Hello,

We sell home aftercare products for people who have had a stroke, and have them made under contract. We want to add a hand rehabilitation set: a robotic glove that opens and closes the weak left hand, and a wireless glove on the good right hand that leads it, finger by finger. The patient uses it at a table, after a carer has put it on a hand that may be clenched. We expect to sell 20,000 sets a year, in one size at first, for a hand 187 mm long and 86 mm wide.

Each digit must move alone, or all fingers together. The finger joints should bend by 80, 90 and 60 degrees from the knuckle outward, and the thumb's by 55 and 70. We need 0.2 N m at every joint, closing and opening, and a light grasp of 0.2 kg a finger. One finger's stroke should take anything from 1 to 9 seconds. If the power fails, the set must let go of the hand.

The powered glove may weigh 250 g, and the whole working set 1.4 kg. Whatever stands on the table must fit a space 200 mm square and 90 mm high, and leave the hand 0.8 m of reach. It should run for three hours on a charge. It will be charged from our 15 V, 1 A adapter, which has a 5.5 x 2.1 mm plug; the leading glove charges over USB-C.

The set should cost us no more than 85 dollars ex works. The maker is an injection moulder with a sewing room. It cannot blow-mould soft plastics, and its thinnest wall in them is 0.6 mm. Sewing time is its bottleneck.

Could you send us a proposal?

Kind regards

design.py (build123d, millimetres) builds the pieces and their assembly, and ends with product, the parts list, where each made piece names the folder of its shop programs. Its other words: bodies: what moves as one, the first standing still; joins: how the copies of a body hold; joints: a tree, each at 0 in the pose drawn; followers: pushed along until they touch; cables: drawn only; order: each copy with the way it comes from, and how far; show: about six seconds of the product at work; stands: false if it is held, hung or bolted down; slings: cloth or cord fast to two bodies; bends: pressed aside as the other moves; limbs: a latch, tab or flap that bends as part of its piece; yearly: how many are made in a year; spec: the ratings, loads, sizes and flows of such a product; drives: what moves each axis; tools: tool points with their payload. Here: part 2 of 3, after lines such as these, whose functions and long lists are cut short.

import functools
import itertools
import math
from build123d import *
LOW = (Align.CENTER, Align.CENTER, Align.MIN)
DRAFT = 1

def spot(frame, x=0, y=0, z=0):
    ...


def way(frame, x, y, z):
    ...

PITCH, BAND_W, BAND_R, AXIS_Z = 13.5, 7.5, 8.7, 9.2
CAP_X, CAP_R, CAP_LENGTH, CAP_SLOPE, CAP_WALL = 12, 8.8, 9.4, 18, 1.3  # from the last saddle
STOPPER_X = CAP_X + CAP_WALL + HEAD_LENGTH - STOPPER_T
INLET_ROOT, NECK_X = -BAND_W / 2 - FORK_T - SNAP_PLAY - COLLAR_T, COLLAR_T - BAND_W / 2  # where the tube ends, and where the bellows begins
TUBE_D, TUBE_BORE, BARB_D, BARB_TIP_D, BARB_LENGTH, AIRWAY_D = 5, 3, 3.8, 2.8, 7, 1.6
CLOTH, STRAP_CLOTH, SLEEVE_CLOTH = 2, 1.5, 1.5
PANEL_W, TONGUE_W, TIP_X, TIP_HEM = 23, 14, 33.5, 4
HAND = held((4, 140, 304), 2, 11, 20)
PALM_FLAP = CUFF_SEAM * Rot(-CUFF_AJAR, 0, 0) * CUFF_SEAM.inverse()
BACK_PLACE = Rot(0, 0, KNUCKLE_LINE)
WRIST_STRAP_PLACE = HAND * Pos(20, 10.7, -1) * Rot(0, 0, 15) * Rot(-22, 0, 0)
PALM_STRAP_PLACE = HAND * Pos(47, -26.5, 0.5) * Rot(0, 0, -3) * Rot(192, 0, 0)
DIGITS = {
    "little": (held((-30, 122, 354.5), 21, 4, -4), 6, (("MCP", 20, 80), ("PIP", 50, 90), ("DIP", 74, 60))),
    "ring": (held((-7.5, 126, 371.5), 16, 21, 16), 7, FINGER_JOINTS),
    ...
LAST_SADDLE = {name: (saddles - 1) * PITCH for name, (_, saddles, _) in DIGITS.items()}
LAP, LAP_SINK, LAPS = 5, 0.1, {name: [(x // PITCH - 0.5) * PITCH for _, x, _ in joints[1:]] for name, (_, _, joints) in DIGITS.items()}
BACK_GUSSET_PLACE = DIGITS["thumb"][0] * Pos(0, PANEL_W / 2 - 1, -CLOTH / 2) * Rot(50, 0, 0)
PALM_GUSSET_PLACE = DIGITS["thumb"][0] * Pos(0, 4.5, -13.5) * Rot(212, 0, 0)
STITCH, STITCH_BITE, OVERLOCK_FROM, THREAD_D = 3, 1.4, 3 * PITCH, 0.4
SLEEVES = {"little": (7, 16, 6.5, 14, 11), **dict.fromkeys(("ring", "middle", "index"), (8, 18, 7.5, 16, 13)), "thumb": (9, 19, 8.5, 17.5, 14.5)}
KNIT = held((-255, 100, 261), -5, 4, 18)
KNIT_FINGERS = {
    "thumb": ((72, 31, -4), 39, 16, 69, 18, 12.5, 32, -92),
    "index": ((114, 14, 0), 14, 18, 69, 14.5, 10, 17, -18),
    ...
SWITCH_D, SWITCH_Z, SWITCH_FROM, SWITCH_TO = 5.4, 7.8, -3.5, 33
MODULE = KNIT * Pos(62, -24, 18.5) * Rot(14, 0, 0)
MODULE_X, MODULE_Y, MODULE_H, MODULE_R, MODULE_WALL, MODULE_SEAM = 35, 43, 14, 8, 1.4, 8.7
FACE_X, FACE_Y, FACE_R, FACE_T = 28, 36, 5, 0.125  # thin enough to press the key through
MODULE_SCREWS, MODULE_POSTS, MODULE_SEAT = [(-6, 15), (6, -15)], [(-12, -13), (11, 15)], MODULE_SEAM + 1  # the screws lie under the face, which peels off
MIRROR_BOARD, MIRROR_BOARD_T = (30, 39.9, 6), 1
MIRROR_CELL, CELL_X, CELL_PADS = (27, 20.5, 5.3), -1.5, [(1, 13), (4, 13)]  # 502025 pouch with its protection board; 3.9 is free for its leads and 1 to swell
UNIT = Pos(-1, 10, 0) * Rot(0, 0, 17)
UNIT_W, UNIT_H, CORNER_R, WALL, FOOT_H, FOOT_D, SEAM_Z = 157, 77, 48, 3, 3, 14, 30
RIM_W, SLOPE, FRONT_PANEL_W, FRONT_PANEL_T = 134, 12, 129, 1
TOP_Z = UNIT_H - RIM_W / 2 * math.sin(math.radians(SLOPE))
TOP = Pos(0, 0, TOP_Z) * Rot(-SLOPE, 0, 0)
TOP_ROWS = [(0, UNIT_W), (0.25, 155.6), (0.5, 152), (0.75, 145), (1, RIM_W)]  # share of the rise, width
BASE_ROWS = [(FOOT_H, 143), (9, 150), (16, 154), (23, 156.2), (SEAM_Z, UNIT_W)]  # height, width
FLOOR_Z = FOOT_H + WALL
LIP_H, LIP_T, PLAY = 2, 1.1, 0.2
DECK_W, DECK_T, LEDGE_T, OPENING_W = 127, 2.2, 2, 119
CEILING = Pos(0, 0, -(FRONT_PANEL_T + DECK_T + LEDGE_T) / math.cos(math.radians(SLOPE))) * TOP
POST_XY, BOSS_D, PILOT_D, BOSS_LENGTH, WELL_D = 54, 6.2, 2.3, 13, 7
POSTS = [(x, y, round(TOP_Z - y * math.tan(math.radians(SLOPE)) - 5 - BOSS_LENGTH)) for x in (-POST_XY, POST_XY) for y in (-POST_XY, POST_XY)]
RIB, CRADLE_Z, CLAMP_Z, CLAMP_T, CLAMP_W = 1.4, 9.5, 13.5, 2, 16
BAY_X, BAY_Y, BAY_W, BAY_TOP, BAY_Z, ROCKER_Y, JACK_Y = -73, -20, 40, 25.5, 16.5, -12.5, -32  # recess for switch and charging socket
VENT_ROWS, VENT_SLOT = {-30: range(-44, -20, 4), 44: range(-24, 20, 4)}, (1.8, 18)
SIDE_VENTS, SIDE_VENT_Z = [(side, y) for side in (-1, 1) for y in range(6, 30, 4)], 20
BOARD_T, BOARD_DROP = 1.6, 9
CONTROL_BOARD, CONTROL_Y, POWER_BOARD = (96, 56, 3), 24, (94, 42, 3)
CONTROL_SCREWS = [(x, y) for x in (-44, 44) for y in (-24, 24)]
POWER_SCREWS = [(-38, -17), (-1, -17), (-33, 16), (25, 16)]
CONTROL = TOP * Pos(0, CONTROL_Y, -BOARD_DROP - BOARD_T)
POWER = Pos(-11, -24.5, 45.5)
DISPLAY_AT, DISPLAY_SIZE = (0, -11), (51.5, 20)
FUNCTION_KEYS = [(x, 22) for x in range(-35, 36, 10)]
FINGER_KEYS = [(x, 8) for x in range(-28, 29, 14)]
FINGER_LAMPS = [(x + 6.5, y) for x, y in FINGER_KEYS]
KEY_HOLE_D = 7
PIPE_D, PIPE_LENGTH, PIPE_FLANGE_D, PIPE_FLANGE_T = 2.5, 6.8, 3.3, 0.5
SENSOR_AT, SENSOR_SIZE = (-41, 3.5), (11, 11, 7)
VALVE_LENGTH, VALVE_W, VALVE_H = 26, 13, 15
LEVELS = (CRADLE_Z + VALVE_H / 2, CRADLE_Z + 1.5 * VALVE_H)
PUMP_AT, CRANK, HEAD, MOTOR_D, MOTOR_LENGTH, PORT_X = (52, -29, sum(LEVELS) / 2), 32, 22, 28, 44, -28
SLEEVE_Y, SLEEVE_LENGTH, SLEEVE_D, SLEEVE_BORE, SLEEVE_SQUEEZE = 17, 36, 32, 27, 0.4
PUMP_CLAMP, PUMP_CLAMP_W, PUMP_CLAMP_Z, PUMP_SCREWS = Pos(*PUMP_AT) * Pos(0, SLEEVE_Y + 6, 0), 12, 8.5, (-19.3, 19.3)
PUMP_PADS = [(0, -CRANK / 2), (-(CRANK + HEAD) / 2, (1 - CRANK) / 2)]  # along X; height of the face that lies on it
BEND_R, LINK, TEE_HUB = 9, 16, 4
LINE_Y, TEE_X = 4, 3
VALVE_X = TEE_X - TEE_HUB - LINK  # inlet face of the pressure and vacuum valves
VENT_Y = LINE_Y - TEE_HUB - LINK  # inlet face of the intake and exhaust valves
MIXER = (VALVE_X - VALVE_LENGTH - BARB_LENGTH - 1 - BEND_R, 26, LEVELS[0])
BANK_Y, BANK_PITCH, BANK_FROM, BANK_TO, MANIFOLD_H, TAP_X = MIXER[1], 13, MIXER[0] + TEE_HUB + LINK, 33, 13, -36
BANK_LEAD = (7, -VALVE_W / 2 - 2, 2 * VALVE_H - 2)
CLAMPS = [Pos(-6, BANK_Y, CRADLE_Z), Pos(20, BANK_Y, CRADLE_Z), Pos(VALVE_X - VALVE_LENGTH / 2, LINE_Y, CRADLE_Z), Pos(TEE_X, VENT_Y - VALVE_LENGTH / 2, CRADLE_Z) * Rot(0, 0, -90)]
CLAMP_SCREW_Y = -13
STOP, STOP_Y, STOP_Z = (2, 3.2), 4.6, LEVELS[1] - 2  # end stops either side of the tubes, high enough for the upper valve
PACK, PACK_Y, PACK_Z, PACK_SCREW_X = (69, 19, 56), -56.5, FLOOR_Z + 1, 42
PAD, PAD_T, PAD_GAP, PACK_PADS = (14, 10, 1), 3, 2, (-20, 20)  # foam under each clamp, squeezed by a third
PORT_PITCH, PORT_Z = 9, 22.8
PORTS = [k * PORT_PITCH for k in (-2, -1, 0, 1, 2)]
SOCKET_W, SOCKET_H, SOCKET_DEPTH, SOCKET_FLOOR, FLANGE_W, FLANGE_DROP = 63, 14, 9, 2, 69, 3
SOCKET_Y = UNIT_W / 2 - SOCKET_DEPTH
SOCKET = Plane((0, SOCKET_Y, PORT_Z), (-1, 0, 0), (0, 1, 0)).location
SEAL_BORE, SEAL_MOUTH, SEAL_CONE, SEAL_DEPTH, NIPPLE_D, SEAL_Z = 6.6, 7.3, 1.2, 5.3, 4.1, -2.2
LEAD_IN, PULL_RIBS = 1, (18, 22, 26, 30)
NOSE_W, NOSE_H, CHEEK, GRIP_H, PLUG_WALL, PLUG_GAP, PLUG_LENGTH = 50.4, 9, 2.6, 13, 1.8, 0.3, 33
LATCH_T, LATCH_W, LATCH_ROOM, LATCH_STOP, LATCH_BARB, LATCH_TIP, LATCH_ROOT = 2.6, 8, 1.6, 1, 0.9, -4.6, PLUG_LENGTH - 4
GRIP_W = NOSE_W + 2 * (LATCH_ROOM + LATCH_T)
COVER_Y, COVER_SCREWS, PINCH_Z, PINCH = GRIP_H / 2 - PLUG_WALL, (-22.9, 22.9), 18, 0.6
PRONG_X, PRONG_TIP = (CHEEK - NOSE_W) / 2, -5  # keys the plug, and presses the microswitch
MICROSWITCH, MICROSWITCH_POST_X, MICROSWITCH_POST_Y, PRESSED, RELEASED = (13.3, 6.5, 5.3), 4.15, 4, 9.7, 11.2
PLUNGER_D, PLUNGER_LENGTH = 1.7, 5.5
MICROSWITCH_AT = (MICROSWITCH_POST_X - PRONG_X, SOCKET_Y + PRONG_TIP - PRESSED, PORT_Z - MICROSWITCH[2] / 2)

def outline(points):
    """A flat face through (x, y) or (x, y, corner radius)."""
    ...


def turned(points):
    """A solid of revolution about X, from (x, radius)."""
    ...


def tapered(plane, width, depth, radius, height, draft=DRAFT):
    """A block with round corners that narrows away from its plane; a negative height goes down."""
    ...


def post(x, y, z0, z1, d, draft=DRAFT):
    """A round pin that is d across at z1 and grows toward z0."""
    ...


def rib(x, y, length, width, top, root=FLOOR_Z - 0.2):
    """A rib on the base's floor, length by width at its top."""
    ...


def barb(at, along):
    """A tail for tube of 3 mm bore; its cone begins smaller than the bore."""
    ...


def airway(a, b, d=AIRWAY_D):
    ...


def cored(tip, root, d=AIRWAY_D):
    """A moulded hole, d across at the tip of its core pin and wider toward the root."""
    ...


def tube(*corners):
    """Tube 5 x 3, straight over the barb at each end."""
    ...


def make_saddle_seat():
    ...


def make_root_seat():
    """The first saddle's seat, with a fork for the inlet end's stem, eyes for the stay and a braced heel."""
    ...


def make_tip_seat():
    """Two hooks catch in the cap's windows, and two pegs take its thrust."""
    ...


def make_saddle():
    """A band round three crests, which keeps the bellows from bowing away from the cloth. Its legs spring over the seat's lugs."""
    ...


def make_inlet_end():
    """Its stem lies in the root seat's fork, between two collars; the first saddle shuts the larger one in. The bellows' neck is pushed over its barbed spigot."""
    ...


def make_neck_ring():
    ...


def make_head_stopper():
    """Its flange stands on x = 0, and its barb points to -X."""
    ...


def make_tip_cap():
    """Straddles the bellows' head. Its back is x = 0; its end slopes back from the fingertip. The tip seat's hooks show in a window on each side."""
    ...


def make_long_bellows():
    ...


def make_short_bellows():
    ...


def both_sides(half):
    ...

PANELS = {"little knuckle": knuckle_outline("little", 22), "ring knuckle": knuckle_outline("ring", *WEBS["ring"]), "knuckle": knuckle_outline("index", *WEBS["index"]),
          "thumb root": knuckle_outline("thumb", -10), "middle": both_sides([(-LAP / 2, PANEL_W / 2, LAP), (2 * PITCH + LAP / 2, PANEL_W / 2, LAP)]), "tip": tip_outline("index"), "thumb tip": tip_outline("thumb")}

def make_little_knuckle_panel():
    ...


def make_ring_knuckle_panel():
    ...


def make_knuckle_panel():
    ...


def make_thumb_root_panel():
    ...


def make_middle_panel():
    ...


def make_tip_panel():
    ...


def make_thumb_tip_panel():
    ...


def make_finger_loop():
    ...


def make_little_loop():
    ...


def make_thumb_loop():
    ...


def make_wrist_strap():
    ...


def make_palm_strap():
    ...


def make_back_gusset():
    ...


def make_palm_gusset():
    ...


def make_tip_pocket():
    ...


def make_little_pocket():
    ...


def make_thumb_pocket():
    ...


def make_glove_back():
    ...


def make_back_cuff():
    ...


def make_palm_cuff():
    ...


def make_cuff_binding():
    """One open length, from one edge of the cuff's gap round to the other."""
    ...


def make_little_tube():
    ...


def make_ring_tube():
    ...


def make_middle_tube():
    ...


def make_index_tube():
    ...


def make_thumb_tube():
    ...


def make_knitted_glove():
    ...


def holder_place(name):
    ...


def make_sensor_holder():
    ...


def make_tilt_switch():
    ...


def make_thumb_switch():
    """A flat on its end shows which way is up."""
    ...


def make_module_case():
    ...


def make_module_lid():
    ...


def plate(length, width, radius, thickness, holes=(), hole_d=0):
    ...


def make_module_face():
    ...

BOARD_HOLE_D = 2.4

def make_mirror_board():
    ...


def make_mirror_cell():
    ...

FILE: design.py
# ---- Pump unit: shells
def rounded_square(frame, width):
    """The unit's plan at any width; all widths share the centres of their corners."""
    with BuildSketch(Plane(frame)) as face:
        RectangleRounded(width, width, CORNER_R - (UNIT_W - width) / 2)
    return face.sketch


def lofted(*sections):
    with BuildPart() as part:
        loft([rounded_square(*section) for section in sections])
    return part.part


def rising(share):
    return Pos(0, 0, SEAM_Z + share * (TOP_Z - SEAM_Z)) * Rot(-SLOPE * share, 0, 0)


def top_opening():
    return lofted((Pos(0, 0, -8) * TOP, OPENING_W), (Pos(0, 0, 1) * TOP, OPENING_W + 0.4))


def make_top_shell():
    recess = FRONT_PANEL_T + DECK_T
    room = [(rising(share), width - 2 * WALL * (1 + share ** 2 / 3)) for share, width in TOP_ROWS[:-1]] + [(TOP, RIM_W - 3 * WALL)]
    with BuildPart() as hollow:
        add(lofted(*room))
        split(bisect_by=Plane(CEILING), keep=Keep.BOTTOM)
    with BuildPart() as part:
        add(lofted(*[(rising(share), width) for share, width in TOP_ROWS]))
        fillet(part.faces().sort_by(Axis(TOP.position, way(TOP, 0, 0, 1)))[-1].edges(), 2)
        add(hollow.part, mode=Mode.SUBTRACT)
        add(lofted((Pos(0, 0, -recess / way(TOP, 0, 0, 1).Z) * TOP, FRONT_PANEL_W + 0.5), (Pos(0, 0, 1) * TOP, FRONT_PANEL_W + 0.7)), mode=Mode.SUBTRACT)
        add(top_opening(), mode=Mode.SUBTRACT)
        rebate = UNIT_W - 2 * (WALL - LIP_T - PLAY)
        add(lofted((Pos(0, 0, SEAM_Z), rebate), (Pos(0, 0, SEAM_Z + LIP_H + 0.2), rebate - 0.2)), mode=Mode.SUBTRACT)
        for x, y, z in POSTS:
            add(post(x, y, z + BOSS_LENGTH + 0.4, z, BOSS_D - 0.4, 0.6))
            add(post(x, y, z, z + BOSS_LENGTH - 0.5, PILOT_D - 0.15, 0.5), mode=Mode.SUBTRACT)
    return part.part


def bay(grow):
    return tapered(Plane((BAY_X - 10, BAY_Y, BAY_TOP + grow)), 2 * (10 + grow), BAY_W + 2 * grow, 2 + grow, -BAY_TOP - grow, -0.6)


def bay_holes(reach):
    """Cut-outs for the rocker, 19 x 13, and the M8 charging socket."""
    wall = Plane((BAY_X + 2.6, 0, BAY_Z), (0, 1, 0), (1, 0, 0))
    with BuildPart() as part:
        with BuildSketch(wall):
            with Locations((ROCKER_Y, 0)):
                Rectangle(19.2, 12.9)
            with Locations((JACK_Y, 0)):
                Circle(4.1)
        extrude(amount=-reach)
    return part.part


def socket_notch():
    return tapered(Plane((0, UNIT_W / 2, PORT_Z - SOCKET_H / 2 - 0.1)), SOCKET_W + 0.3, 14, 0.2, SOCKET_H + LIP_H + 1, -0.6)


def side_vents():
    return [tapered(Plane((side * UNIT_W / 2, y, SIDE_VENT_Z)), 10, VENT_SLOT[0], 0.3, SEAM_Z + LIP_H + 1 - SIDE_VENT_Z, -0.6) for side, y in SIDE_VENTS]


def make_base_shell():
    room = [(Pos(0, 0, FLOOR_Z), BASE_ROWS[0][1] - 2.2)] + [(Pos(0, 0, z), width - 2 * WALL) for z, width in BASE_ROWS[1:]]
    lip = UNIT_W - 2 * WALL
    px, py, pz = PUMP_AT
    within = lofted(*[(Pos(0, 0, z), width - 1) for z, width in BASE_ROWS], (Pos(0, 0, SEAM_Z + 7), UNIT_W - 1))
    with BuildPart() as hollow:
        add(lofted(*room))
        add(bay(2), mode=Mode.SUBTRACT)
    with BuildPart() as part:
        add(lofted(*[(Pos(0, 0, z), width) for z, width in BASE_ROWS]))
        add(bay(0), mode=Mode.SUBTRACT)
        add(hollow.part, mode=Mode.SUBTRACT)
        add(lofted((Pos(0, 0, SEAM_Z), lip + 2 * LIP_T), (Pos(0, 0, SEAM_Z + LIP_H), lip + 2 * LIP_T - 0.2)) - lofted((Pos(0, 0, SEAM_Z), lip + 0.02), (Pos(0, 0, SEAM_Z + LIP_H), lip + 0.1)))
        add([socket_notch(), bay_holes(4), *side_vents()], mode=Mode.SUBTRACT)
        # Posts for the shell screws
        for x, y, z in POSTS:
            add(post(x, y, FLOOR_Z - 0.2, z, WELL_D + 3.2, 0.6))
            add([post(x, y, FOOT_H, z - WALL, WELL_D, 0.6), post(x, y, z - WALL, z, 3.1)], mode=Mode.SUBTRACT)
        # Posts for the power board
        for x, y, z in (spot(POWER, *screw) for screw in POWER_SCREWS):
            add(post(x, y, FLOOR_Z - 0.2, z, 4.4, 0.55))
            add(post(x, y, z, z - 8, 1.7, 0.5), mode=Mode.SUBTRACT)
        # Pump: two bosses for its clamp, the outer one tied to the wall, two seats for the pads, and a cradle for the sleeve
        add(rib(px + PUMP_SCREWS[1] + 4, PUMP_CLAMP.position.Y, 6, RIB, SEAM_Z - 1) & within)
        for x, y, z in (spot(PUMP_CLAMP, dx, 0, PUMP_CLAMP_Z) for dx in PUMP_SCREWS):
            add(post(x, y, FLOOR_Z - 0.2, z, BOSS_D - 0.4, 0.55) & within)
            add(post(x, y, z, z - 8.5, PILOT_D - 0.1, 0.5), mode=Mode.SUBTRACT)
        add([rib(px + dx, py, *PAD[:2], pz + dz - PAD_GAP) for dx, dz in PUMP_PADS])
        for y in (py + SLEEVE_Y + 6, py + SLEEVE_Y + SLEEVE_LENGTH - 6):
            add(rib(px, y, 24, RIB, 13) - airway((px, y - 2, pz), (px, y + 2, pz), SLEEVE_D))
        # Cradles: the valves lie on two ribs, between cheeks and end stops
        for place, length in ((CLAMPS[2], VALVE_LENGTH), (CLAMPS[3], VALVE_LENGTH), (Pos((BANK_FROM + BANK_TO) / 2, BANK_Y, CRADLE_Z), BANK_TO - BANK_FROM)):
            floor = place * Pos(0, 0, -CRADLE_Z)
            for side in (-1, 1):
                add(floor * rib(side * (length / 2 - 3), 0, RIB, VALVE_W + 2, CRADLE_Z))
                if length == VALVE_LENGTH:
                    add([floor * rib(side * (length / 2 + STOP[0] / 2 + PLAY), flank * STOP_Y, *STOP, STOP_Z) for flank in (-1, 1)])
                else:
                    add(floor * rib(side * (length / 2 + RIB / 2 + PLAY), 0, RIB, 8, CRADLE_Z + 3))
                add([floor * rib(side * (length / 2 - 3), flank * (VALVE_W / 2 + 1.2), RIB + 0.1, 2.1, CRADLE_Z + 3.5) for flank in (-1, 1)])
        for x, y in [tuple(spot(place, 0, CLAMP_SCREW_Y))[:2] for place in CLAMPS] + [(side * PACK_SCREW_X, PACK_Y) for side in (-1, 1)]:
            add(post(x, y, FLOOR_Z - 0.2, CLAMP_Z, BOSS_D - 0.4))
            add(post(x, y, CLAMP_Z, FLOOR_Z - 0.6, PILOT_D - 0.1, 0.5), mode=Mode.SUBTRACT)
        # Battery: two ribs that follow the lowest cell
        for x in (-24, 24):
            add(rib(x, PACK_Y, RIB, PACK[1] + 2, PACK_Z + 6) - airway((x - 2, PACK_Y, PACK_Z + PACK[1] / 2), (x + 2, PACK_Y, PACK_Z + PACK[1] / 2), PACK[1]))
        # Hose socket: its flange slides down between two pairs of ribs, which webs tie to the wall; two bosses take the microswitch's posts
        for side in (-1, 1):
            x = side * (FLANGE_W / 2 - 0.5)
            add([rib(x, y, 3.6, RIB, PORT_Z + 4) for y in (SOCKET_Y + RIB / 2 + 0.2, SOCKET_Y - SOCKET_FLOOR - RIB / 2 - 0.2)])
            add(rib(x, SOCKET_Y - SOCKET_FLOOR / 2, 3.2, SOCKET_FLOOR + 2, PORT_Z - SOCKET_H / 2 - FLANGE_DROP))
            add(rib(side * (FLANGE_W / 2 + 1), SOCKET_Y + 2, 1.2, 14, PORT_Z + 3.5) & within)
        x, y, z = MICROSWITCH_AT
        add(rib(x, y + MICROSWITCH_POST_Y, 2 * MICROSWITCH_POST_X, RIB, z - 1))
        for dx in (-MICROSWITCH_POST_X, MICROSWITCH_POST_X):
            add(post(x + dx, y + MICROSWITCH_POST_Y, FLOOR_Z - 0.2, z, 4.4, 0.6))
            add(post(x + dx, y + MICROSWITCH_POST_Y, z, FLOOR_Z, 2.2, 0.5), mode=Mode.SUBTRACT)
        add([tapered(Plane((x, y, FOOT_H)), *VENT_SLOT, 0.8, WALL) for y, row in VENT_ROWS.items() for x in row], mode=Mode.SUBTRACT)
    return part.part


def make_front_panel():
    with BuildPart() as part:
        extrude(rounded_square(Pos(), FRONT_PANEL_W), FRONT_PANEL_T)
    return part.part


def mask_windows(height):
    """Openings for the display, the touch springs and the finger lamps, from the light mask's face down."""
    x, y = DISPLAY_AT
    windows = [tapered(Plane((x, y + CONTROL_Y, 0)), *DISPLAY_SIZE, 0.5, -height, -DRAFT)]
    return windows + [post(x, y + CONTROL_Y, -height, 0, d) for places, d in ((FUNCTION_KEYS + FINGER_KEYS, KEY_HOLE_D), (FINGER_LAMPS, PIPE_D + 0.1)) for x, y in places]


def pipe_seats():
    return [post(x, y + CONTROL_Y, 0, -PIPE_FLANGE_T, PIPE_FLANGE_D + 0.2) for x, y in FINGER_LAMPS]


def make_light_pipe():
    with BuildPart() as part:
        add(Rot(0, 90, 0) * turned([(0, 0), (0, PIPE_FLANGE_D / 2), (PIPE_FLANGE_T, PIPE_FLANGE_D / 2), (PIPE_FLANGE_T, PIPE_D / 2), (PIPE_LENGTH - 0.3, PIPE_D / 2), (PIPE_LENGTH, PIPE_D / 2 - 0.3), (PIPE_LENGTH, 0)]))
    return part.part


def make_light_mask():
    """Carries the control board and the panel; z = 0 is the face under the panel."""
    reach, (x, y) = BOARD_DROP - FRONT_PANEL_T, DISPLAY_AT
    with BuildPart() as part:
        add(lofted((Pos(0, 0, -DECK_T), DECK_W), (Pos(), DECK_W - 0.06)))
        add(tapered(Plane((x, y + CONTROL_Y, -DECK_T)), DISPLAY_SIZE[0] + 2.8, DISPLAY_SIZE[1] + 2.8, 1.5, -3))
        add(tapered(Plane((0, -5.5, -DECK_T)), 104, 1.3, 0.3, -4))
        for x, y in [(x, y + CONTROL_Y) for x, y in CONTROL_SCREWS]:
            add(post(x, y, -DECK_T, -reach, 4.4))
            add(post(x, y, -reach, -DECK_T, 1.7, 0.5), mode=Mode.SUBTRACT)
        add(mask_windows(DECK_T + 3) + pipe_seats(), mode=Mode.SUBTRACT)
    return part.part


def make_control_board():
    return plate(*CONTROL_BOARD, BOARD_T, CONTROL_SCREWS, BOARD_HOLE_D)


def make_power_board():
    return plate(*POWER_BOARD, BOARD_T, POWER_SCREWS, BOARD_HOLE_D)


# ---- Pump unit: clamps, socket and plug
def drafted_edges(half, z0, z1):
    lean = (z1 - z0) * math.tan(math.radians(DRAFT))
    return outline([(-half, z0), (half, z0), (half - lean, z1), (lean - half, z1)])


VALVE_SIDE, VALVE_TOP, VALVE_FOOT = VALVE_W / 2 + PLAY, 2 * VALVE_H + PAD_GAP, CLAMP_Z - CRADLE_Z
VALVE_CLAMP_INSIDE = [(-VALVE_SIDE - 0.5, VALVE_FOOT, 1.5), (-VALVE_SIDE, VALVE_TOP), (VALVE_SIDE, VALVE_TOP), (VALVE_SIDE + 0.1, VALVE_TOP - 8)]


def make_valve_clamp():
    """Holds down two valves, one on the other, or the valve bank; the origin is under the middle of what it holds."""
    top, side, foot = VALVE_TOP, VALVE_SIDE, VALVE_FOOT
    outside = [(side + 1.6, top - 8), (side + 1.5, top + CLAMP_T, 1.5), (-side - CLAMP_T, top + CLAMP_T, 2), (-side - CLAMP_T - 0.5, foot + CLAMP_T, 0.6),
               (CLAMP_SCREW_Y - 4, foot + CLAMP_T), (CLAMP_SCREW_Y - 4.1, foot)]
    with BuildPart() as part:
        extrude(Plane.YZ * outline(VALVE_CLAMP_INSIDE + outside), CLAMP_W / 2, both=True)
        extrude(Plane.XZ * drafted_edges(CLAMP_W / 2, foot, top + CLAMP_T), 20, both=True, mode=Mode.INTERSECT)
        add(post(0, CLAMP_SCREW_Y, foot + CLAMP_T, foot, 3.2), mode=Mode.SUBTRACT)
    return part.part


PACK_TOP, PACK_SIDE, PACK_LIP = PACK_Z + PACK[2] + PAD_GAP, PACK[0] / 2 + 0.5, 5
BATTERY_CLAMP_INSIDE = [(-PACK_SIDE - 0.9, CLAMP_Z, 1.5), (-PACK_SIDE, PACK_TOP, 0.8), (PACK_SIDE, PACK_TOP, 0.8), (PACK_SIDE + 0.9, CLAMP_Z, 1.5)]

def make_battery_clamp():
    half = [(PACK_SCREW_X + 4, CLAMP_Z), (PACK_SCREW_X + 3.9, CLAMP_Z + CLAMP_T), (PACK_SIDE + CLAMP_T + 0.9, CLAMP_Z + CLAMP_T, 0.6), (PACK_SIDE + CLAMP_T, PACK_TOP + CLAMP_T, 2)]
    with BuildPart() as part:
        extrude(Plane.XZ * outline(BATTERY_CLAMP_INSIDE + half + [(-x, *rest) for x, *rest in half[::-1]]), PACK[1] / 2, both=True)
        for flank in (-1, 1):
            lip = [(flank * 7, PACK_TOP), (flank * 7.1, PACK_TOP - PACK_LIP), (flank * 9.5, PACK_TOP - PACK_LIP), (flank * 9.5, PACK_TOP)]
            extrude(Plane.YZ * outline(lip), PACK_SIDE + 0.5, both=True)
        extrude(Plane.YZ * drafted_edges(PACK[1] / 2, CLAMP_Z, PACK_TOP + CLAMP_T), 60, both=True, mode=Mode.INTERSECT)
        add([post(x, 0, CLAMP_Z + CLAMP_T, CLAMP_Z, 3.2) for x in (-PACK_SCREW_X, PACK_SCREW_X)], mode=Mode.SUBTRACT)
    return part.part


PUMP_CLAMP_R = SLEEVE_D / 2 - SLEEVE_SQUEEZE


def make_pump_clamp():
    """An arch over the sleeve, with an ear for each screw; the origin is on the motor's axis."""
    ear, top = PUMP_SCREWS[1] + 3.5, PUMP_CLAMP_R + CLAMP_T
    with BuildPart() as part:
        with BuildSketch(Plane.XZ):
            Circle(top)
            add(drafted_edges(ear, PUMP_CLAMP_Z, PUMP_CLAMP_Z + CLAMP_T))
            Circle(PUMP_CLAMP_R, mode=Mode.SUBTRACT)
        extrude(amount=PUMP_CLAMP_W / 2, both=True)
        extrude(Plane.YZ * drafted_edges(PUMP_CLAMP_W / 2, PUMP_CLAMP_Z, top + 1), ear + 1, both=True, mode=Mode.INTERSECT)
        add([post(x, 0, PUMP_CLAMP_Z + CLAMP_T, PUMP_CLAMP_Z, 3.2) for x in PUMP_SCREWS], mode=Mode.SUBTRACT)
    return part.part


def make_foam_pad():
    return plate(*PAD, PAD_T)


def make_pump_sleeve():
    with BuildPart() as part:
        Cylinder(SLEEVE_D / 2, SLEEVE_LENGTH, align=LOW)
        Cylinder(SLEEVE_BORE / 2, SLEEVE_LENGTH, align=LOW, mode=Mode.SUBTRACT)
    return part.part


PORT_ROOT = -SEAL_DEPTH - 1.3


def make_hose_socket():
    with BuildPart() as part:
        add(tapered(Plane.XY, SOCKET_W, SOCKET_H, 1, SOCKET_DEPTH, 0.6))
        add(tapered(Plane((0, -FLANGE_DROP / 2, 0)), FLANGE_W, SOCKET_H + FLANGE_DROP, 1, -SOCKET_FLOOR))
        add(tapered(Plane.XY, GRIP_W + 0.4, NOSE_H + 0.3, 0.6, SOCKET_DEPTH, -0.6), mode=Mode.SUBTRACT)
        add(tapered(Plane.XY.offset(SOCKET_DEPTH - LEAD_IN), GRIP_W + 0.5, NOSE_H + 0.4, 0.6, LEAD_IN, -45), mode=Mode.SUBTRACT)
        for x in PORTS:
            add([post(x, 0, -SOCKET_FLOOR, PORT_ROOT, SEAL_BORE + 1.7), barb((x, 0, PORT_ROOT), (0, 0, -1))])
            add(Pos(x, 0, 0) * Rot(0, 90, 0) * turned([(0, 0), (0, SEAL_MOUTH / 2), (SEAL_CONE, SEAL_BORE / 2), (SEAL_DEPTH, SEAL_BORE / 2 - 0.05), (SEAL_DEPTH, 0)]), mode=Mode.SUBTRACT)
            add(cored((x, 0, PORT_ROOT - BARB_LENGTH), (x, 0, 0)), mode=Mode.SUBTRACT)
        for side, inner in ((1, NOSE_W / 2), (-1, NOSE_W / 2 - CHEEK - 0.3)):  # windows for the latches; one also passes the prong
            with Locations((side * (GRIP_W / 2 + 0.1 + inner) / 2, 0, -SOCKET_FLOOR)):
                Box(GRIP_W / 2 + 0.1 - inner, LATCH_W + 0.6, SOCKET_FLOOR, align=LOW, mode=Mode.SUBTRACT)
    return part.part


GRIP_Z, PLUG_FLOOR = SOCKET_DEPTH + PLUG_GAP, PLUG_GAP + SOCKET_FLOOR


def across(x, y, z):
    return Plane((x, y, z), (1, 0, 0), (0, 1, 0))


GRIP_X, GRIP_MIDDLE = GRIP_W / 2 - LATCH_T - LATCH_STOP, (GRIP_Z + PLUG_LENGTH) / 2
TRAY_W = 2 * (GRIP_X - PLUG_WALL - 0.4)


def plug_airways(reach=1):
    """From the nipples' ends, so that the barbs keep their wall."""
    return [cored((x, 0, GRIP_Z), (x, 0, -SEAL_DEPTH - reach), AIRWAY_D - 0.3) for x in PORTS]


def tray_room():
    return tapered(across(0, -COVER_Y, GRIP_MIDDLE + 2), TRAY_W, PLUG_LENGTH - GRIP_Z + 4, 0.3, GRIP_H, -0.6)


def pinch_bar(side):
    return tapered(across(0, side * (TUBE_D - PINCH) / 2, PINCH_Z), 2 * PORTS[-1] + TUBE_D - 0.8, RIB, 0.3, side * (COVER_Y + 0.2 - (TUBE_D - PINCH) / 2), -DRAFT)


def pull_ribs(side):
    return [tapered(across(0, side * (GRIP_H / 2 - 0.2), z), 2 * GRIP_X - 12, 1.6, 0.5, side * 1, 15) for z in PULL_RIBS]


def make_plug_cover():
    """Its bar and two lips lie between the tray's walls."""
    with BuildPart() as part:
        add(tapered(across(0, COVER_Y, GRIP_MIDDLE), 2 * GRIP_X - 0.2, PLUG_LENGTH - GRIP_Z - 0.1, 0.6, PLUG_WALL))
        add([pinch_bar(1), *pull_ribs(1)])
        add([tapered(across(side * (TRAY_W / 2 - RIB / 2 - 0.1), COVER_Y, PLUG_LENGTH - 6), RIB, 8, 0.3, -1.5) for side in (-1, 1)])
        add([cored((x, COVER_Y, PINCH_Z), (x, GRIP_H, PINCH_Z), BOARD_HOLE_D) for x in COVER_SCREWS], mode=Mode.SUBTRACT)
    return part.part


def make_hose_plug():
    """Squeezing the two latches frees it."""
    edge, catch, r, grip = GRIP_W / 2, -SOCKET_FLOOR, NIPPLE_D / 2, GRIP_X
    latch = [(grip - 0.5, LATCH_ROOT), (grip - 0.5, PLUG_LENGTH - 1), (edge, PLUG_LENGTH - 1, 1.5), (edge, GRIP_Z + 5), (edge + 1, GRIP_Z + 4), (edge + 1, GRIP_Z + 0.6), (edge, GRIP_Z + 0.6), (edge, catch),
             (edge + LATCH_BARB, catch), (edge + LATCH_BARB, catch - 0.5), (edge - 0.3, LATCH_TIP), (edge - LATCH_T, LATCH_TIP), (edge - LATCH_T, LATCH_ROOT, 0.5)]
    nipple = [(-PLUG_GAP - 0.2, 0), (-PLUG_GAP - 0.2, r + 1), (-SEAL_Z - 1, r + 1), (-SEAL_Z - 1, r), (1.1 - SEAL_Z, r), (1.4 - SEAL_Z, r + 0.6), (SEAL_DEPTH - 0.3, r - 0.2), (SEAL_DEPTH - 0.3, 0)]
    ribs = [CHEEK - NOSE_W / 2 - RIB / 2, *(x + PORT_PITCH / 2 for x in PORTS[:-1]), NOSE_W / 2 - CHEEK + RIB / 2]
    with BuildPart() as part:
        for side in (-1, 1):
            add(tapered(across(0, 0, (PLUG_GAP + GRIP_Z + 1) / 2), NOSE_W, GRIP_Z + 1 - PLUG_GAP, 0.6, side * NOSE_H / 2, 0.6))
            add(tapered(across(PRONG_X, 0, (PRONG_TIP + 1) / 2), CHEEK - 0.1, 1 - PRONG_TIP, 0.4, side * LATCH_W / 2, 0.6))
            add([tapered(across((a + b) / 2, 0, PLUG_FLOOR + 4), b - a - RIB, 8, 0.5, side * NOSE_H, -0.6) for a, b in zip(ribs, ribs[1:])], mode=Mode.SUBTRACT)
        for side, height in ((-1, GRIP_H / 2), (1, COVER_Y)):
            add(tapered(across(0, 0, GRIP_MIDDLE), 2 * grip, PLUG_LENGTH - GRIP_Z, 0.6, side * height, 0.6))
            extrude(Plane.XZ * outline([(side * x, *rest) for x, *rest in latch]), LATCH_W / 2, both=True)
        add(tray_room(), mode=Mode.SUBTRACT)
        add([pinch_bar(-1), *pull_ribs(-1)])
        for x in COVER_SCREWS:
            add(cored((x, COVER_Y, PINCH_Z), (x, -COVER_Y - 0.2, PINCH_Z), 4.4))
            add(cored((x, -COVER_Y + 1, PINCH_Z), (x, COVER_Y, PINCH_Z), 1.6), mode=Mode.SUBTRACT)
        for side in (-1, 1):
            # Lead-ins on the nose, the prong and the latches' tips
            for x, half, y, z in ((0, NOSE_W / 2 - CHEEK, NOSE_H / 2, PLUG_GAP), (PRONG_X, CHEEK / 2, LATCH_W / 2, PRONG_TIP), *((end * edge, LATCH_T + 0.1, LATCH_W / 2, LATCH_TIP) for end in (-1, 1))):
                extrude(Plane.YZ.offset(x) * outline([(side * (y - LEAD_IN), z), (side * y, z), (side * y, z + LEAD_IN)]), half, both=True, mode=Mode.SUBTRACT)
        add([Pos(x, 0, 0) * Rot(0, 90, 0) * turned(nipple) for x in PORTS] + [barb((x, 0, PLUG_FLOOR), (0, 0, 1)) for x in PORTS])
        add(plug_airways(), mode=Mode.SUBTRACT)
    return part.part


# ---- Pump unit: bought units, with their air passages
def make_pump():
    """Diaphragm pump: the motor runs along +Y from the crank housing, the head lies toward -X."""
    face, head = CRANK / 2, -CRANK / 2 - HEAD
    with BuildPart() as part:
        add(tapered(Plane.XZ.offset(-face), CRANK, CRANK, 2, CRANK, 0))
        add(tapered(Plane.YZ.offset(-face), CRANK - 1, CRANK - 1, 3, -HEAD, 0))
        add([airway((0, face, 0), (0, face + MOTOR_LENGTH, 0), MOTOR_D), airway((0, face, 0), (0, face + MOTOR_LENGTH + 2.5, 0), 9)])
        add([airway((head, y, z), (head - 1.2, y, z), 5) for y in (-11.5, 11.5) for z in (-11.5, 11.5)])
        with Locations(*[(x, face + MOTOR_LENGTH + 2.5, 0) for x in (-10, 10)]):
            Box(0.5, 5, 2.8)
        for z in (-VALVE_H / 2, VALVE_H / 2):
            add([airway((PORT_X, face - 1, z), (PORT_X, face, z), 7), barb((PORT_X, face, z), (0, 1, 0))])
            add(airway((PORT_X, 0, z), (PORT_X, face + BARB_LENGTH, z)), mode=Mode.SUBTRACT)
    return part.part


def solenoid(outlet_barb):
    """A two-way valve along -X from its inlet face: plastic head, coil in a steel frame, two pins on the +Y side."""
    with BuildPart() as part:
        with Locations((-VALVE_LENGTH / 2, 0, 0)):
            Box(VALVE_LENGTH, VALVE_W, VALVE_H)
        with Locations((-16, 0, 0)):
            Box(16, VALVE_W, VALVE_H - 2, mode=Mode.SUBTRACT)
        add([airway((-7, 0, 0), (-25, 0, 0), 12.4), barb((0, 0, 0), (1, 0, 0))])
        add(barb((-VALVE_LENGTH, 0, 0), (-1, 0, 0)) if outlet_barb else airway((-VALVE_LENGTH, 0, 0), (-VALVE_LENGTH - 1.5, 0, 0), 4))
        add([airway((-2.5, 0, z), (-2.5, VALVE_W / 2 + 1.5, z), 0.8) for z in (-2, 2)])
        add(airway((BARB_LENGTH, 0, 0), (-VALVE_LENGTH - BARB_LENGTH, 0, 0)), mode=Mode.SUBTRACT)
    return part.part


def make_line_valve():
    return solenoid(True)


def make_vent_valve():
    return solenoid(False)


def make_valve_bank():
    """Five upright solenoids on one manifold; the origin is under the middle one."""
    z, side = VALVE_H / 2, VALVE_W / 2
    with BuildPart() as part:
        with Locations(((BANK_FROM + BANK_TO) / 2, 0, 0)):
            Box(BANK_TO - BANK_FROM, VALVE_W, MANIFOLD_H, align=LOW)
        add([barb((BANK_FROM, 0, z), (-1, 0, 0)), barb((TAP_X, 0, MANIFOLD_H), (0, 0, 1))])
        for k in range(-2, 3):
            with Locations((k * BANK_PITCH, 0, MANIFOLD_H)):
                Box(BANK_PITCH - 1, VALVE_W, 2 * VALVE_H - MANIFOLD_H, align=LOW)
            with Locations((k * BANK_PITCH, 0, MANIFOLD_H + 1)):
                Box(BANK_PITCH - 3, VALVE_W, 2 * VALVE_H - MANIFOLD_H - 2, align=LOW, mode=Mode.SUBTRACT)
                Cylinder(4.8, 2 * VALVE_H - MANIFOLD_H - 2, align=LOW)
            add(barb((k * BANK_PITCH, side, z), (0, 1, 0)))
            add(airway((k * BANK_PITCH, 0, z), (k * BANK_PITCH, side + BARB_LENGTH, z)), mode=Mode.SUBTRACT)
        with Locations(BANK_LEAD):
            Box(8, 4, 4)
        add([airway((BANK_FROM - BARB_LENGTH, 0, z), (BANK_FROM + 1, 0, z)), airway((BANK_FROM + 1, 0, z), (BANK_TO - 3, 0, z), 4), airway((TAP_X, 0, z), (TAP_X, 0, MANIFOLD_H + BARB_LENGTH))], mode=Mode.SUBTRACT)
    return part.part


def make_tee():
    """Runs along X; the branch points to -Y."""
    reach = TEE_HUB + BARB_LENGTH
    with BuildPart() as part:
        Box(2 * TEE_HUB, 2 * TEE_HUB, TUBE_D)
        add([barb(arm * TEE_HUB, arm) for arm in (Vector(1, 0, 0), Vector(-1, 0, 0), Vector(0, -1, 0))])
        add([airway((-reach, 0, 0), (reach, 0, 0)), airway((0, 0, 0), (0, -reach, 0), AIRWAY_D - 0.1)], mode=Mode.SUBTRACT)
    return part.part


def make_link_tube():
    return tube((0, 0, 0), (LINK, 0, 0))


def make_pump_tube():
    x = PUMP_AT[0] + PORT_X
    return tube((x, PUMP_AT[1] + CRANK / 2, 0), (x, LINE_Y, 0), (TEE_X + TEE_HUB, LINE_Y, 0))


def make_vacuum_tube():
    x, y, z = MIXER
    return tube((VALVE_X - VALVE_LENGTH, LINE_Y, z), (x, LINE_Y, z), (x, y - TEE_HUB, z))


def make_pressure_tube():
    x, y, z = MIXER
    turn, high = y + TEE_HUB + BARB_LENGTH + BEND_R, z + 2 * BEND_R + 1
    return tube((VALVE_X - VALVE_LENGTH, LINE_Y, LEVELS[1]), (x, LINE_Y, LEVELS[1]), (x, turn, high), (x, turn, z), (x, y + TEE_HUB, z))


def port_tube(k):
    start, end, lead = BANK_Y + VALVE_W / 2, SOCKET_Y + PORT_ROOT, BARB_LENGTH + 4.5
    return tube((k * BANK_PITCH, start, LEVELS[0]), (k * BANK_PITCH, start + lead, LEVELS[0]), (k * PORT_PITCH, end - lead, PORT_Z), (k * PORT_PITCH, end, PORT_Z))


def make_little_port_tube():
    return port_tube(2)


def make_ring_port_tube():
    return port_tube(1)


def make_middle_port_tube():
    return port_tube(0)


def make_index_port_tube():
    return port_tube(-1)


def make_thumb_port_tube():
    return port_tube(-2)


SENSOR = POWER * Pos(*SENSOR_AT, BOARD_T) * Rot(0, 0, 90)


def make_pressure_sensor():
    """Its port points along +X."""
    length, width, height = SENSOR_SIZE
    with BuildPart() as part:
        Box(length, width, height, align=LOW)
        add(barb((length / 2, 0, height / 2), (1, 0, 0)))
        add(airway((0, 0, height / 2), (length / 2 + BARB_LENGTH, 0, height / 2)), mode=Mode.SUBTRACT)
    return part.part


def make_sensor_tube():
    port = SENSOR * Pos(SENSOR_SIZE[0] / 2, 0, SENSOR_SIZE[2] / 2)
    return tube((TAP_X, BANK_Y, CRADLE_Z + MANIFOLD_H), (TAP_X, BANK_Y, 39), (-53, 19, 45), spot(port, 17), spot(port))


def make_battery_pack():
    """Three 18650 cells, one above the other, with their protection board in one sleeve."""
    length, d, height = PACK
    with BuildPart() as part:
        with BuildSketch(Plane.YZ):
            with Locations(*[(0, d / 2 + k * (height - d) / 2) for k in range(3)]):
                Circle(d / 2)
            with Locations((0, height / 2)):
                Rectangle(d - 4, height - d)
        extrude(amount=length / 2, both=True)
    return part.part


def make_microswitch():
    """Its base is y = 0; the plunger points to +Y."""
    (length, width, height), x = MICROSWITCH, MICROSWITCH_POST_X
    with BuildPart() as part:
        Box(length, width, height, align=(Align.CENTER, Align.MIN, Align.MIN))
        add(airway((-x, width, height / 2), (-x, width + 1.5, height / 2), 4))
        add(airway((-x, PRESSED - PLUNGER_LENGTH - 0.6, height / 2), (-x, PRESSED, height / 2), PLUNGER_D + 0.1), mode=Mode.SUBTRACT)
        add([airway((dx, 0, height / 2), (dx, -3, height / 2), 0.9) for dx in (0, x)])
        add([airway((dx, MICROSWITCH_POST_Y, 0), (dx, MICROSWITCH_POST_Y, -5), 2.2) for dx in (-x, x)])
    return part.part


def make_microswitch_plunger():
    with BuildPart() as part:
        Cylinder(PLUNGER_D / 2, PLUNGER_LENGTH, align=LOW)
    return part.part


# ---- Standard parts
def pan_screw(d, length, head_d, head_h, point):
    with BuildPart() as part:
        add(Rot(0, -90, 0) * turned([(-length, 0), (-length, d / 10 if point else d / 2 - 0.35), (-length + (point or 0.36), d / 2), (0, d / 2), (0, head_d / 2), (0.58 * head_h, head_d / 2), (head_h, head_d / 3), (head_h, 0)]))
        with Locations((0, 0, head_h)):
            Box(head_d / 2, d / 4, head_h, mode=Mode.SUBTRACT)
            Box(d / 4, head_d / 2, head_h, mode=Mode.SUBTRACT)
    return part.part


def make_shell_screw():
    return pan_screw(2.9, 13, 5.5, 2.4, 2.3)


def make_clamp_screw():
    return pan_screw(2.9, 9.5, 5.5, 2.4, 2.3)


def make_board_screw():
    return pan_screw(2.2, 6.5, 4.2, 1.8, 1.8)


def make_foot():
    with BuildPart() as part:
        with Locations((0, 0, -FOOT_H)):
            Cone(FOOT_D / 2 - 1, FOOT_D / 2, FOOT_H, align=LOW)
    return part.part


def make_o_ring():
    with BuildPart() as part:
        Torus(2.75, 0.75)
    return part.part


def make_rocker_switch():
    with BuildPart() as part:
        Box(21, 15, 2, align=LOW)
        with Locations((0, 0, -11)):
            Box(19, 12.7, 11, align=LOW)
        with Locations((-3.5, 0, -17), (3.5, 0, -17)):
            Box(0.8, 4.8, 6, align=LOW)
        extrude(Plane.XZ * outline([(-8.3, 2), (8.3, 2), (8.3, 5), (-8.3, 3)]), 5, both=True)
    return part.part


def make_charging_socket():
    with BuildPart() as part:
        add(Rot(0, -90, 0) * turned([(-13, 0), (-13, 3.25), (-8, 3.25), (-8, 4), (0, 4), (0, 5), (2, 5), (2, 2.8), (-7, 2.8), (-7, 1), (1, 1), (1, 0)]))
    return part.part


def make_socket_nut():
    with BuildPart() as part:
        with BuildSketch():
            RegularPolygon(6.5, 6, major_radius=False)
            Circle(4, mode=Mode.SUBTRACT)
        extrude(amount=4)
    return part.part


# ---- Where the copies of each digit stand
SADDLES = [(name, k * PITCH) for name, (_, saddles, _) in DIGITS.items() for k in range(saddles)]
SEATS = [(name, x) for name, x in SADDLES if x]
FINGERS, LONG, SHORT = list(DIGITS)[:4], ["ring", "middle", "index"], ["little", "thumb"]


def on_digit(name, x=0, z=0):
    return DIGITS[name][0] * Pos(x, 0, z)


def loop_place(name):
    radius, depth = SLEEVES[name][:2]
    return on_digit(name, 0, radius - depth - CLOTH) * Rot(-90, 0, 0)


BAY = UNIT * Plane((BAY_X, 0, BAY_Z), (0, -1, 0), (-1, 0, 0)).location
UNDER = Rot(180, 0, 0)

if __name__ == "__main__":
    saddle, seat_of_saddle, root_seat, tip_seat, inlet_end, tip_cap = make_saddle(), make_saddle_seat(), make_root_seat(), make_tip_seat(), make_inlet_end(), make_tip_cap()
    long_bellows, short_bellows, neck_ring, head_stopper = make_long_bellows(), make_short_bellows(), make_neck_ring(), make_head_stopper()
    knuckle_panel, middle_panel, tip_panel, finger_loop, tip_pocket = make_knuckle_panel(), make_middle_panel(), make_tip_panel(), make_finger_loop(), make_tip_pocket()
    sensor_holder, tilt_switch, o_ring, foot = make_sensor_holder(), make_tilt_switch(), make_o_ring(), make_foot()
    valve_clamp, line_valve, vent_valve, tee, link_tube, pump_tube = make_valve_clamp(), make_line_valve(), make_vent_valve(), make_tee(), make_link_tube(), make_pump_tube()
    shell_screw, clamp_screw, board_screw, foam_pad, light_pipe = make_shell_screw(), make_clamp_screw(), make_board_screw(), make_foam_pad(), make_light_pipe()
    assembly = Compound(children=[
        UNIT * make_base_shell(),  # Base shell-1
        UNIT * make_top_shell(),  # Top shell-1
        UNIT * TOP * Pos(0, 0, -FRONT_PANEL_T) * make_front_panel(),  # Front panel-1
        UNIT * TOP * Pos(0, 0, -FRONT_PANEL_T) * make_light_mask(),  # Light mask-1
        *[UNIT * TOP * Pos(x, y + CONTROL_Y, -FRONT_PANEL_T) * light_pipe for x, y in FINGER_LAMPS],  # Light pipe
        UNIT * CONTROL * make_control_board(),  # Control board-1
        UNIT * POWER * make_power_board(),  # Power board-1
        UNIT * SENSOR * make_pressure_sensor(),  # Pressure sensor-1
        *[UNIT * CONTROL * Pos(x, y, 0) * UNDER * board_screw for x, y in CONTROL_SCREWS],  # Board screw
        *[UNIT * POWER * Pos(x, y, BOARD_T) * board_screw for x, y in POWER_SCREWS],  # Board screw
        *[UNIT * Pos(x, y, z - WALL) * UNDER * shell_screw for x, y, z in POSTS],  # Shell screw
        *[UNIT * Pos(x, y, FOOT_H) * foot for x, y, _ in POSTS],  # Foot
        UNIT * Pos(*PUMP_AT) * make_pump(),  # Pump-1
        UNIT * Pos(*PUMP_AT) * Pos(0, SLEEVE_Y, 0) * Rot(-90, 0, 0) * make_pump_sleeve(),  # Pump sleeve-1
        UNIT * PUMP_CLAMP * make_pump_clamp(),  # Pump clamp-1
        UNIT * Pos(0, BANK_Y, CRADLE_Z) * make_valve_bank(),  # Valve bank-1
        *[UNIT * Pos(VALVE_X, LINE_Y, z) * UNDER * line_valve for z in LEVELS],  # Line valve
        *[UNIT * Pos(TEE_X, VENT_Y, z) * Rot(0, 0, 90) * vent_valve for z in LEVELS],  # Vent valve
        *[UNIT * place * valve_clamp for place in CLAMPS],  # Valve clamp
        *[UNIT * place * Pos(0, CLAMP_SCREW_Y, CLAMP_Z - CRADLE_Z + CLAMP_T) * clamp_screw for place in CLAMPS],  # Clamp screw
        *[UNIT * Pos(x, PACK_Y, CLAMP_Z + CLAMP_T) * clamp_screw for x in (-PACK_SCREW_X, PACK_SCREW_X)],  # Clamp screw
        *[UNIT * PUMP_CLAMP * Pos(x, 0, PUMP_CLAMP_Z + CLAMP_T) * clamp_screw for x in PUMP_SCREWS],  # Clamp screw
        *[UNIT * Pos(TEE_X, LINE_Y, z) * tee for z in LEVELS],  # Tee
        UNIT * Pos(*MIXER) * Rot(0, 0, 90) * tee,  # Tee-3
        *[UNIT * Pos(0, 0, z) * pump_tube for z in LEVELS],  # Pump tube
        *[UNIT * Pos(VALVE_X, LINE_Y, z) * link_tube for z in LEVELS],  # Link tube
        *[UNIT * Pos(TEE_X, VENT_Y, z) * Rot(0, 0, 90) * link_tube for z in LEVELS],  # Link tube
        UNIT * Pos(*MIXER) * Pos(TEE_HUB, 0, 0) * link_tube,  # Link tube-5
        UNIT * make_vacuum_tube(),  # Vacuum tube-1
        UNIT * make_pressure_tube(),  # Pressure tube-1
        UNIT * make_sensor_tube(),  # Sensor tube-1
        UNIT * make_little_port_tube(),  # Little port tube-1
        UNIT * make_ring_port_tube(),  # Ring port tube-1
        UNIT * make_middle_port_tube(),  # Middle port tube-1
        UNIT * make_index_port_tube(),  # Index port tube-1
        UNIT * make_thumb_port_tube(),  # Thumb port tube-1
        UNIT * Pos(0, PACK_Y, PACK_Z) * make_battery_pack(),  # Battery pack-1
        *[UNIT * place * Pos(0, 0, VALVE_TOP - PAD_T) * foam_pad for place in CLAMPS],  # Foam pad
        *[UNIT * Pos(x, PACK_Y, PACK_TOP - PAD_T) * foam_pad for x in PACK_PADS],  # Foam pad
        *[UNIT * Pos(*PUMP_AT) * Pos(x, 0, z - PAD_GAP) * foam_pad for x, z in PUMP_PADS],  # Foam pad
        UNIT * Pos(0, PACK_Y, 0) * make_battery_clamp(),  # Battery clamp-1
        BAY * Pos(-ROCKER_Y, 0, 0) * make_rocker_switch(),  # Rocker switch-1
        BAY * Pos(-JACK_Y, 0, 0) * make_charging_socket(),  # Charging socket-1
        BAY * Pos(-JACK_Y, 0, -6.2) * make_socket_nut(),  # Socket nut-1
        UNIT * Pos(*MICROSWITCH_AT) * make_microswitch(),  # Microswitch-1
        UNIT * SOCKET * Pos(PRONG_X, 0, PRONG_TIP - PLUNGER_LENGTH) * make_microswitch_plunger(),  # Microswitch plunger-1
        UNIT * SOCKET * make_hose_socket(),  # Hose socket-1
        UNIT * SOCKET * make_hose_plug(),  # Hose plug-1
        UNIT * SOCKET * make_plug_cover(),  # Plug cover-1
        *[UNIT * SOCKET * Pos(x, 0, SEAL_Z) * o_ring for x in PORTS],  # O-ring
        make_little_tube(),  # Little tube-1
        make_ring_tube(),  # Ring tube-1
        make_middle_tube(),  # Middle tube-1
        make_index_tube(),  # Index tube-1
        make_thumb_tube(),  # Thumb tube-1
        HAND * BACK_PLACE * make_glove_back(),  # Glove back-1
        HAND * make_back_cuff(),  # Back cuff-1
        HAND * PALM_FLAP * make_palm_cuff(),  # Palm cuff-1
        HAND * make_cuff_binding(),  # Cuff binding-1
        WRIST_STRAP_PLACE * make_wrist_strap(),  # Wrist strap-1
        PALM_STRAP_PLACE * make_palm_strap(),  # Palm strap-1
        on_digit("little") * make_little_knuckle_panel(),  # Little knuckle panel-1
        on_digit("ring") * make_ring_knuckle_panel(),  # Ring knuckle panel-1
        *[on_digit(name) * knuckle_panel for name in LONG[1:]],  # Knuckle panel
        on_digit("thumb") * make_thumb_root_panel(),  # Thumb root panel-1
        *[on_digit(name, LAPS[name][0], -LAP_SINK) * middle_panel for name in FINGERS],  # Middle panel
        *[on_digit(name, LAPS[name][1]) * tip_panel for name in FINGERS],  # Tip panel
        on_digit("thumb", LAPS["thumb"][0], -LAP_SINK) * make_thumb_tip_panel(),  # Thumb tip panel-1
        BACK_GUSSET_PLACE * make_back_gusset(),  # Back gusset-1
        PALM_GUSSET_PLACE * make_palm_gusset(),  # Palm gusset-1
        loop_place("little") * make_little_loop(),  # Little loop-1
        *[loop_place(name) * finger_loop for name in LONG],  # Finger loop
        loop_place("thumb") * make_thumb_loop(),  # Thumb loop-1
        on_digit("little", 0, -CLOTH) * UNDER * make_little_pocket(),  # Little pocket-1
        *[on_digit(name, 0, -CLOTH) * UNDER * tip_pocket for name in LONG],  # Tip pocket
        on_digit("thumb", 0, -CLOTH) * UNDER * make_thumb_pocket(),  # Thumb pocket-1
        *[on_digit(name) * root_seat for name in DIGITS],  # Root seat
        *[on_digit(*at) * seat_of_saddle for at in SEATS],  # Saddle seat
        *[on_digit(name, x + CAP_X) * tip_seat for name, x in LAST_SADDLE.items()],  # Tip seat
        *[on_digit(name, 0, AXIS_Z) * inlet_end for name in DIGITS],  # Inlet end
        *[on_digit(*at) * saddle for at in SADDLES],  # Saddle
        *[on_digit(name, x + CAP_X) * tip_cap for name, x in LAST_SADDLE.items()],  # Tip cap
        *[on_digit(name, 0, AXIS_Z) * long_bellows for name in LONG],  # Long bellows
        *[on_digit(name, 0, AXIS_Z) * short_bellows for name in SHORT],  # Short bellows
        *[on_digit(name, NECK_X + 0.3, AXIS_Z) * neck_ring for name in DIGITS],  # Neck ring
        *[on_digit(name, x + STOPPER_X, AXIS_Z) * head_stopper for name, x in LAST_SADDLE.items()],  # Head stopper
        KNIT * make_knitted_glove(),  # Knitted glove-1
        *[holder_place(name) * sensor_holder for name in KNIT_FINGERS],  # Sensor holder
        *[holder_place(name) * Pos(0, 0, SWITCH_Z) * tilt_switch for name in KNIT_FINGERS if name != "thumb"],  # Tilt switch
        holder_place("thumb") * Pos(0, 0, SWITCH_Z) * make_thumb_switch(),  # Thumb switch-1
        MODULE * make_module_case(),  # Module case-1
        MODULE * make_module_lid(),  # Module lid-1

        MODULE * Pos(0, 0, MODULE_H - FACE_T) * make_module_face(),  # Module face-1
        MODULE * Pos(0, 0, MODULE_SEAM - MIRROR_BOARD_T) * make_mirror_board(),  # Mirror board-1
        MODULE * Pos(CELL_X, 0, MODULE_WALL) * make_mirror_cell(),  # Mirror cell-1
        *[MODULE * Pos(x, y, MODULE_SEAT) * board_screw for x, y in MODULE_SCREWS],  # Board screw
        *[UNIT * SOCKET * across(x, GRIP_H / 2, PINCH_Z).location * board_screw for x in COVER_SCREWS],  # Board screw
    ])


# ---- The product
def made(name, material, finish, **more):
    return {name: {"folder": name.lower().replace(" ", "_"), "material": material, "finish": finish, **more}}


def bought(name, what, material, finish, grams=None, **more):
    return {name: {"bought": what, "material": material, "finish": finish, **({"grams": grams} if grams else {}), **more}}


ORANGE, BLACK, DULL, WHITE = "#f7781e plastic", "#121214 plastic", "#242426 plastic", "#f4f4f2 plastic"
ORANGE_CLOTH, BLACK_CLOTH = "#e8802a fabric", "#161618 fabric"
INNER_TUBES = ["Pump tube", "Link tube", "Vacuum tube", "Pressure tube", "Sensor tube", *(f"{name.title()} port tube" for name in DIGITS)]
BELLOWS = ["Long bellows", "Short bellows"]
DETECTOR = "microswitch D2HW, long-stroke pin plunger, two posts, 12 V 2 A"
VALVE = "two-way solenoid air valve 12 V 1 W, 250 kPa either way, normally open"
pieces = {key: value for piece in [
    made("Base shell", "ABS", ORANGE), made("Top shell", "ABS", ORANGE), made("Front panel", "PC", "#3a3a3c clear"), made("Light mask", "ABS", BLACK),
    made("Control board", "FR4", "green"), made("Power board", "FR4", "green"), made("Mirror board", "FR4", "green"),
    *(made(f"{what} clamp", "ABS", WHITE) for what in ("Valve", "Battery", "Pump")), made("Foam pad", "foam", "dark grey foam"), made("Pump sleeve", "rubber EPDM", "black rubber"),
    made("Hose socket", "ABS", DULL), made("Hose plug", "acetal (POM)", DULL), made("Plug cover", "ABS", DULL),
    made("Glove back", "fabric", BLACK_CLOTH), made("Back cuff", "fabric", BLACK_CLOTH), made("Palm cuff", "fabric", BLACK_CLOTH), made("Wrist strap", "fabric", "#202022 fabric"), made("Palm strap", "fabric", "#202022 fabric"),
    *(made(name, "fabric", BLACK_CLOTH) for name in ("Back gusset", "Palm gusset", "Thumb root panel")),
    *(made(f"{name.capitalize()} panel", "fabric", ORANGE_CLOTH) for name in PANELS if name != "thumb root"),
    *(made(name, "fabric", ORANGE_CLOTH) for name in ("Little loop", "Finger loop", "Thumb loop", "Little pocket", "Tip pocket", "Thumb pocket")),
    *(made(name, "acetal (POM)", BLACK) for name in ("Saddle", "Saddle seat", "Root seat", "Tip seat")), made("Inlet end", "ABS", BLACK), made("Tip cap", "ABS", BLACK),
    # The bellows is injection moulded from polyether TPU of Shore 75 A (modulus 10 MPa, breaks at 35 MPa and 650 %)
    *(made(name, "TPU", BLACK, flexible=True) for name in BELLOWS),
    made("Sensor holder", "ABS", DULL), made("Module case", "ABS", WHITE), made("Module lid", "ABS", WHITE), made("Module face", "PC", "#2c2c2e plastic"),
    bought("Pump", "diaphragm air and vacuum pump 12 V 8 W, 8 L/min, +150 / -80 kPa", "steel", "zinc steel", 215),
    bought("Valve bank", "bank of five solenoid air valves 12 V 1 W, 250 kPa either way, normally open, on one manifold", "steel", "zinc steel", 75),
    bought("Line valve", VALVE + ", two barbs", "steel", "zinc steel", 16), bought("Vent valve", VALVE + ", one barb", "steel", "zinc steel", 15),
    bought("Tee", "barbed tee for 3 mm tube", "PP", WHITE, 0.5),
    bought("Pressure sensor", "gauge pressure sensor 3.3 V, -100 to 300 kPa, side port", "PBT-GF30", DULL, 1.5),
    bought("Battery pack", "lithium-ion battery pack 3S 18650, 11.1 V 2500 mAh, with protection, balancing and thermistor", "PVC", "blue plastic", 145),
    bought("Microswitch", DETECTOR, "PBT-GF30", DULL, 0.7), bought("Microswitch plunger", DETECTOR, "acetal (POM)", WHITE),
    bought("Knitted glove", "seamless knitted glove, size M, ribbed cuff", "fabric", BLACK_CLOTH, 22),
    bought("Tilt switch", "ball tilt switch 5.4 x 36, sleeved, opens 75 degrees from upright, 12 V 20 mA", "steel", BLACK, 2),
    bought("Thumb switch", "ball tilt switch 5.4 x 36, sleeved, track across the sleeve, 12 V 20 mA", "steel", BLACK, 2),
    bought("Mirror cell", "lithium polymer cell 502025, 3.7 V 200 mAh, with protection and thermistor", "aluminium", "aluminium", 4.5),
    bought("Cuff binding", "elastic binding tape, folded", "fabric", BLACK_CLOTH),
    bought("Neck ring", "plain crimp ring 11 x 3 x 0.5, closed to 9.4 inside", "aluminium", "aluminium"),
    bought("Head stopper", "barbed blanking stopper for 3 mm tube, flange 11 x 2.2", "PP", BLACK),
    bought("Light pipe", "front-mounted light pipe 2.5 x 6.8, frosted face", "PC", "clear", 0.04),
    *(bought(name, "silicone tube 5 x 3, Shore 70 A", "silicone", "#dfe3e6 rubber", tube=TUBE_D) for name in INNER_TUBES),
    *(bought(f"{name.title()} tube", "hose of five bonded polyurethane air tubes 5 x 3", "TPU", "#202022 rubber", tube=TUBE_D) for name in DIGITS),
    {"Shell screw": {"bought": "TAPPING 2.9x13"}, "Clamp screw": {"bought": "TAPPING 2.9x9.5"}, "Board screw": {"bought": "TAPPING 2.2x6.5"},
     "Foot": {"bought": "FOOT 14x3"}, "O-ring": {"bought": "ORING 4x1.5", "material": "rubber NBR"}, "Rocker switch": {"bought": "SWITCH rocker"},
     "Charging socket": {"bought": "JACK 5.5x2.1"}, "Socket nut": {"bought": "ISO4035 M8x1"}},
] for key, value in piece.items()}

DOWN = (0, 0, -1)


def xyz(vector):
    return [round(v, 3) for v in vector]


def copies(piece, count, first=1):
    return [f"{piece}-{k}" for k in range(first, first + count)]


def nth(piece, places, place):
    return f"{piece}-{places.index(place) + 1}"


def put(names, frame=None, side=(0, 0, 1), travel=40):
    step = {"put": [names] if isinstance(names, str) else names}
    return {**step, "from": xyz(way(frame, *side)), "travel": travel} if frame else step


def routed(*names):
    """A tube is bent into place and pushed onto its two barbs."""
    return {"put": list(names), "in_place": "threaded"}


def built(name, steps, frame, side=(0, 0, 1), travel=40):
    """A group is built aside and then put in."""
    return [{"group": name, "steps": steps}, put(f"@{name}", frame, side, travel)]


def body_at(links, x):
    """Links are a digit's bodies, each with where it begins."""
    return [body for start, body in links if start <= x][-1]


def carried(name, links, points):
    """Points of a digit, each on the body that carries it."""
    return [[body_at(links, x), xyz(spot(DIGITS[name][0], x, y, z))] for x, y, z in points]


def overlock(name):
    """The thread that winds over a panel's edge, along one side of the digit, round its tip and back."""
    edge, step = PANEL_W / 2, STITCH / 2
    centre = LAST_SADDLE[name] + TIP_X - edge
    along, around = round((centre - OVERLOCK_FROM) / step), round(edge * math.pi / 2 / step)
    stations = [(centre - k * step, 0) for k in range(along, 0, -1)] + [(centre, k * math.pi / 2 / around) for k in range(around + 1)]
    half = [(x + radius * math.sin(turn), radius * math.cos(turn), z) for (x, turn), (radius, z) in zip(stations, itertools.cycle([(edge - STITCH_BITE, 0), (edge, -CLOTH / 4)]))]
    return half + both_sides(half[:-1])[len(half) - 1:]
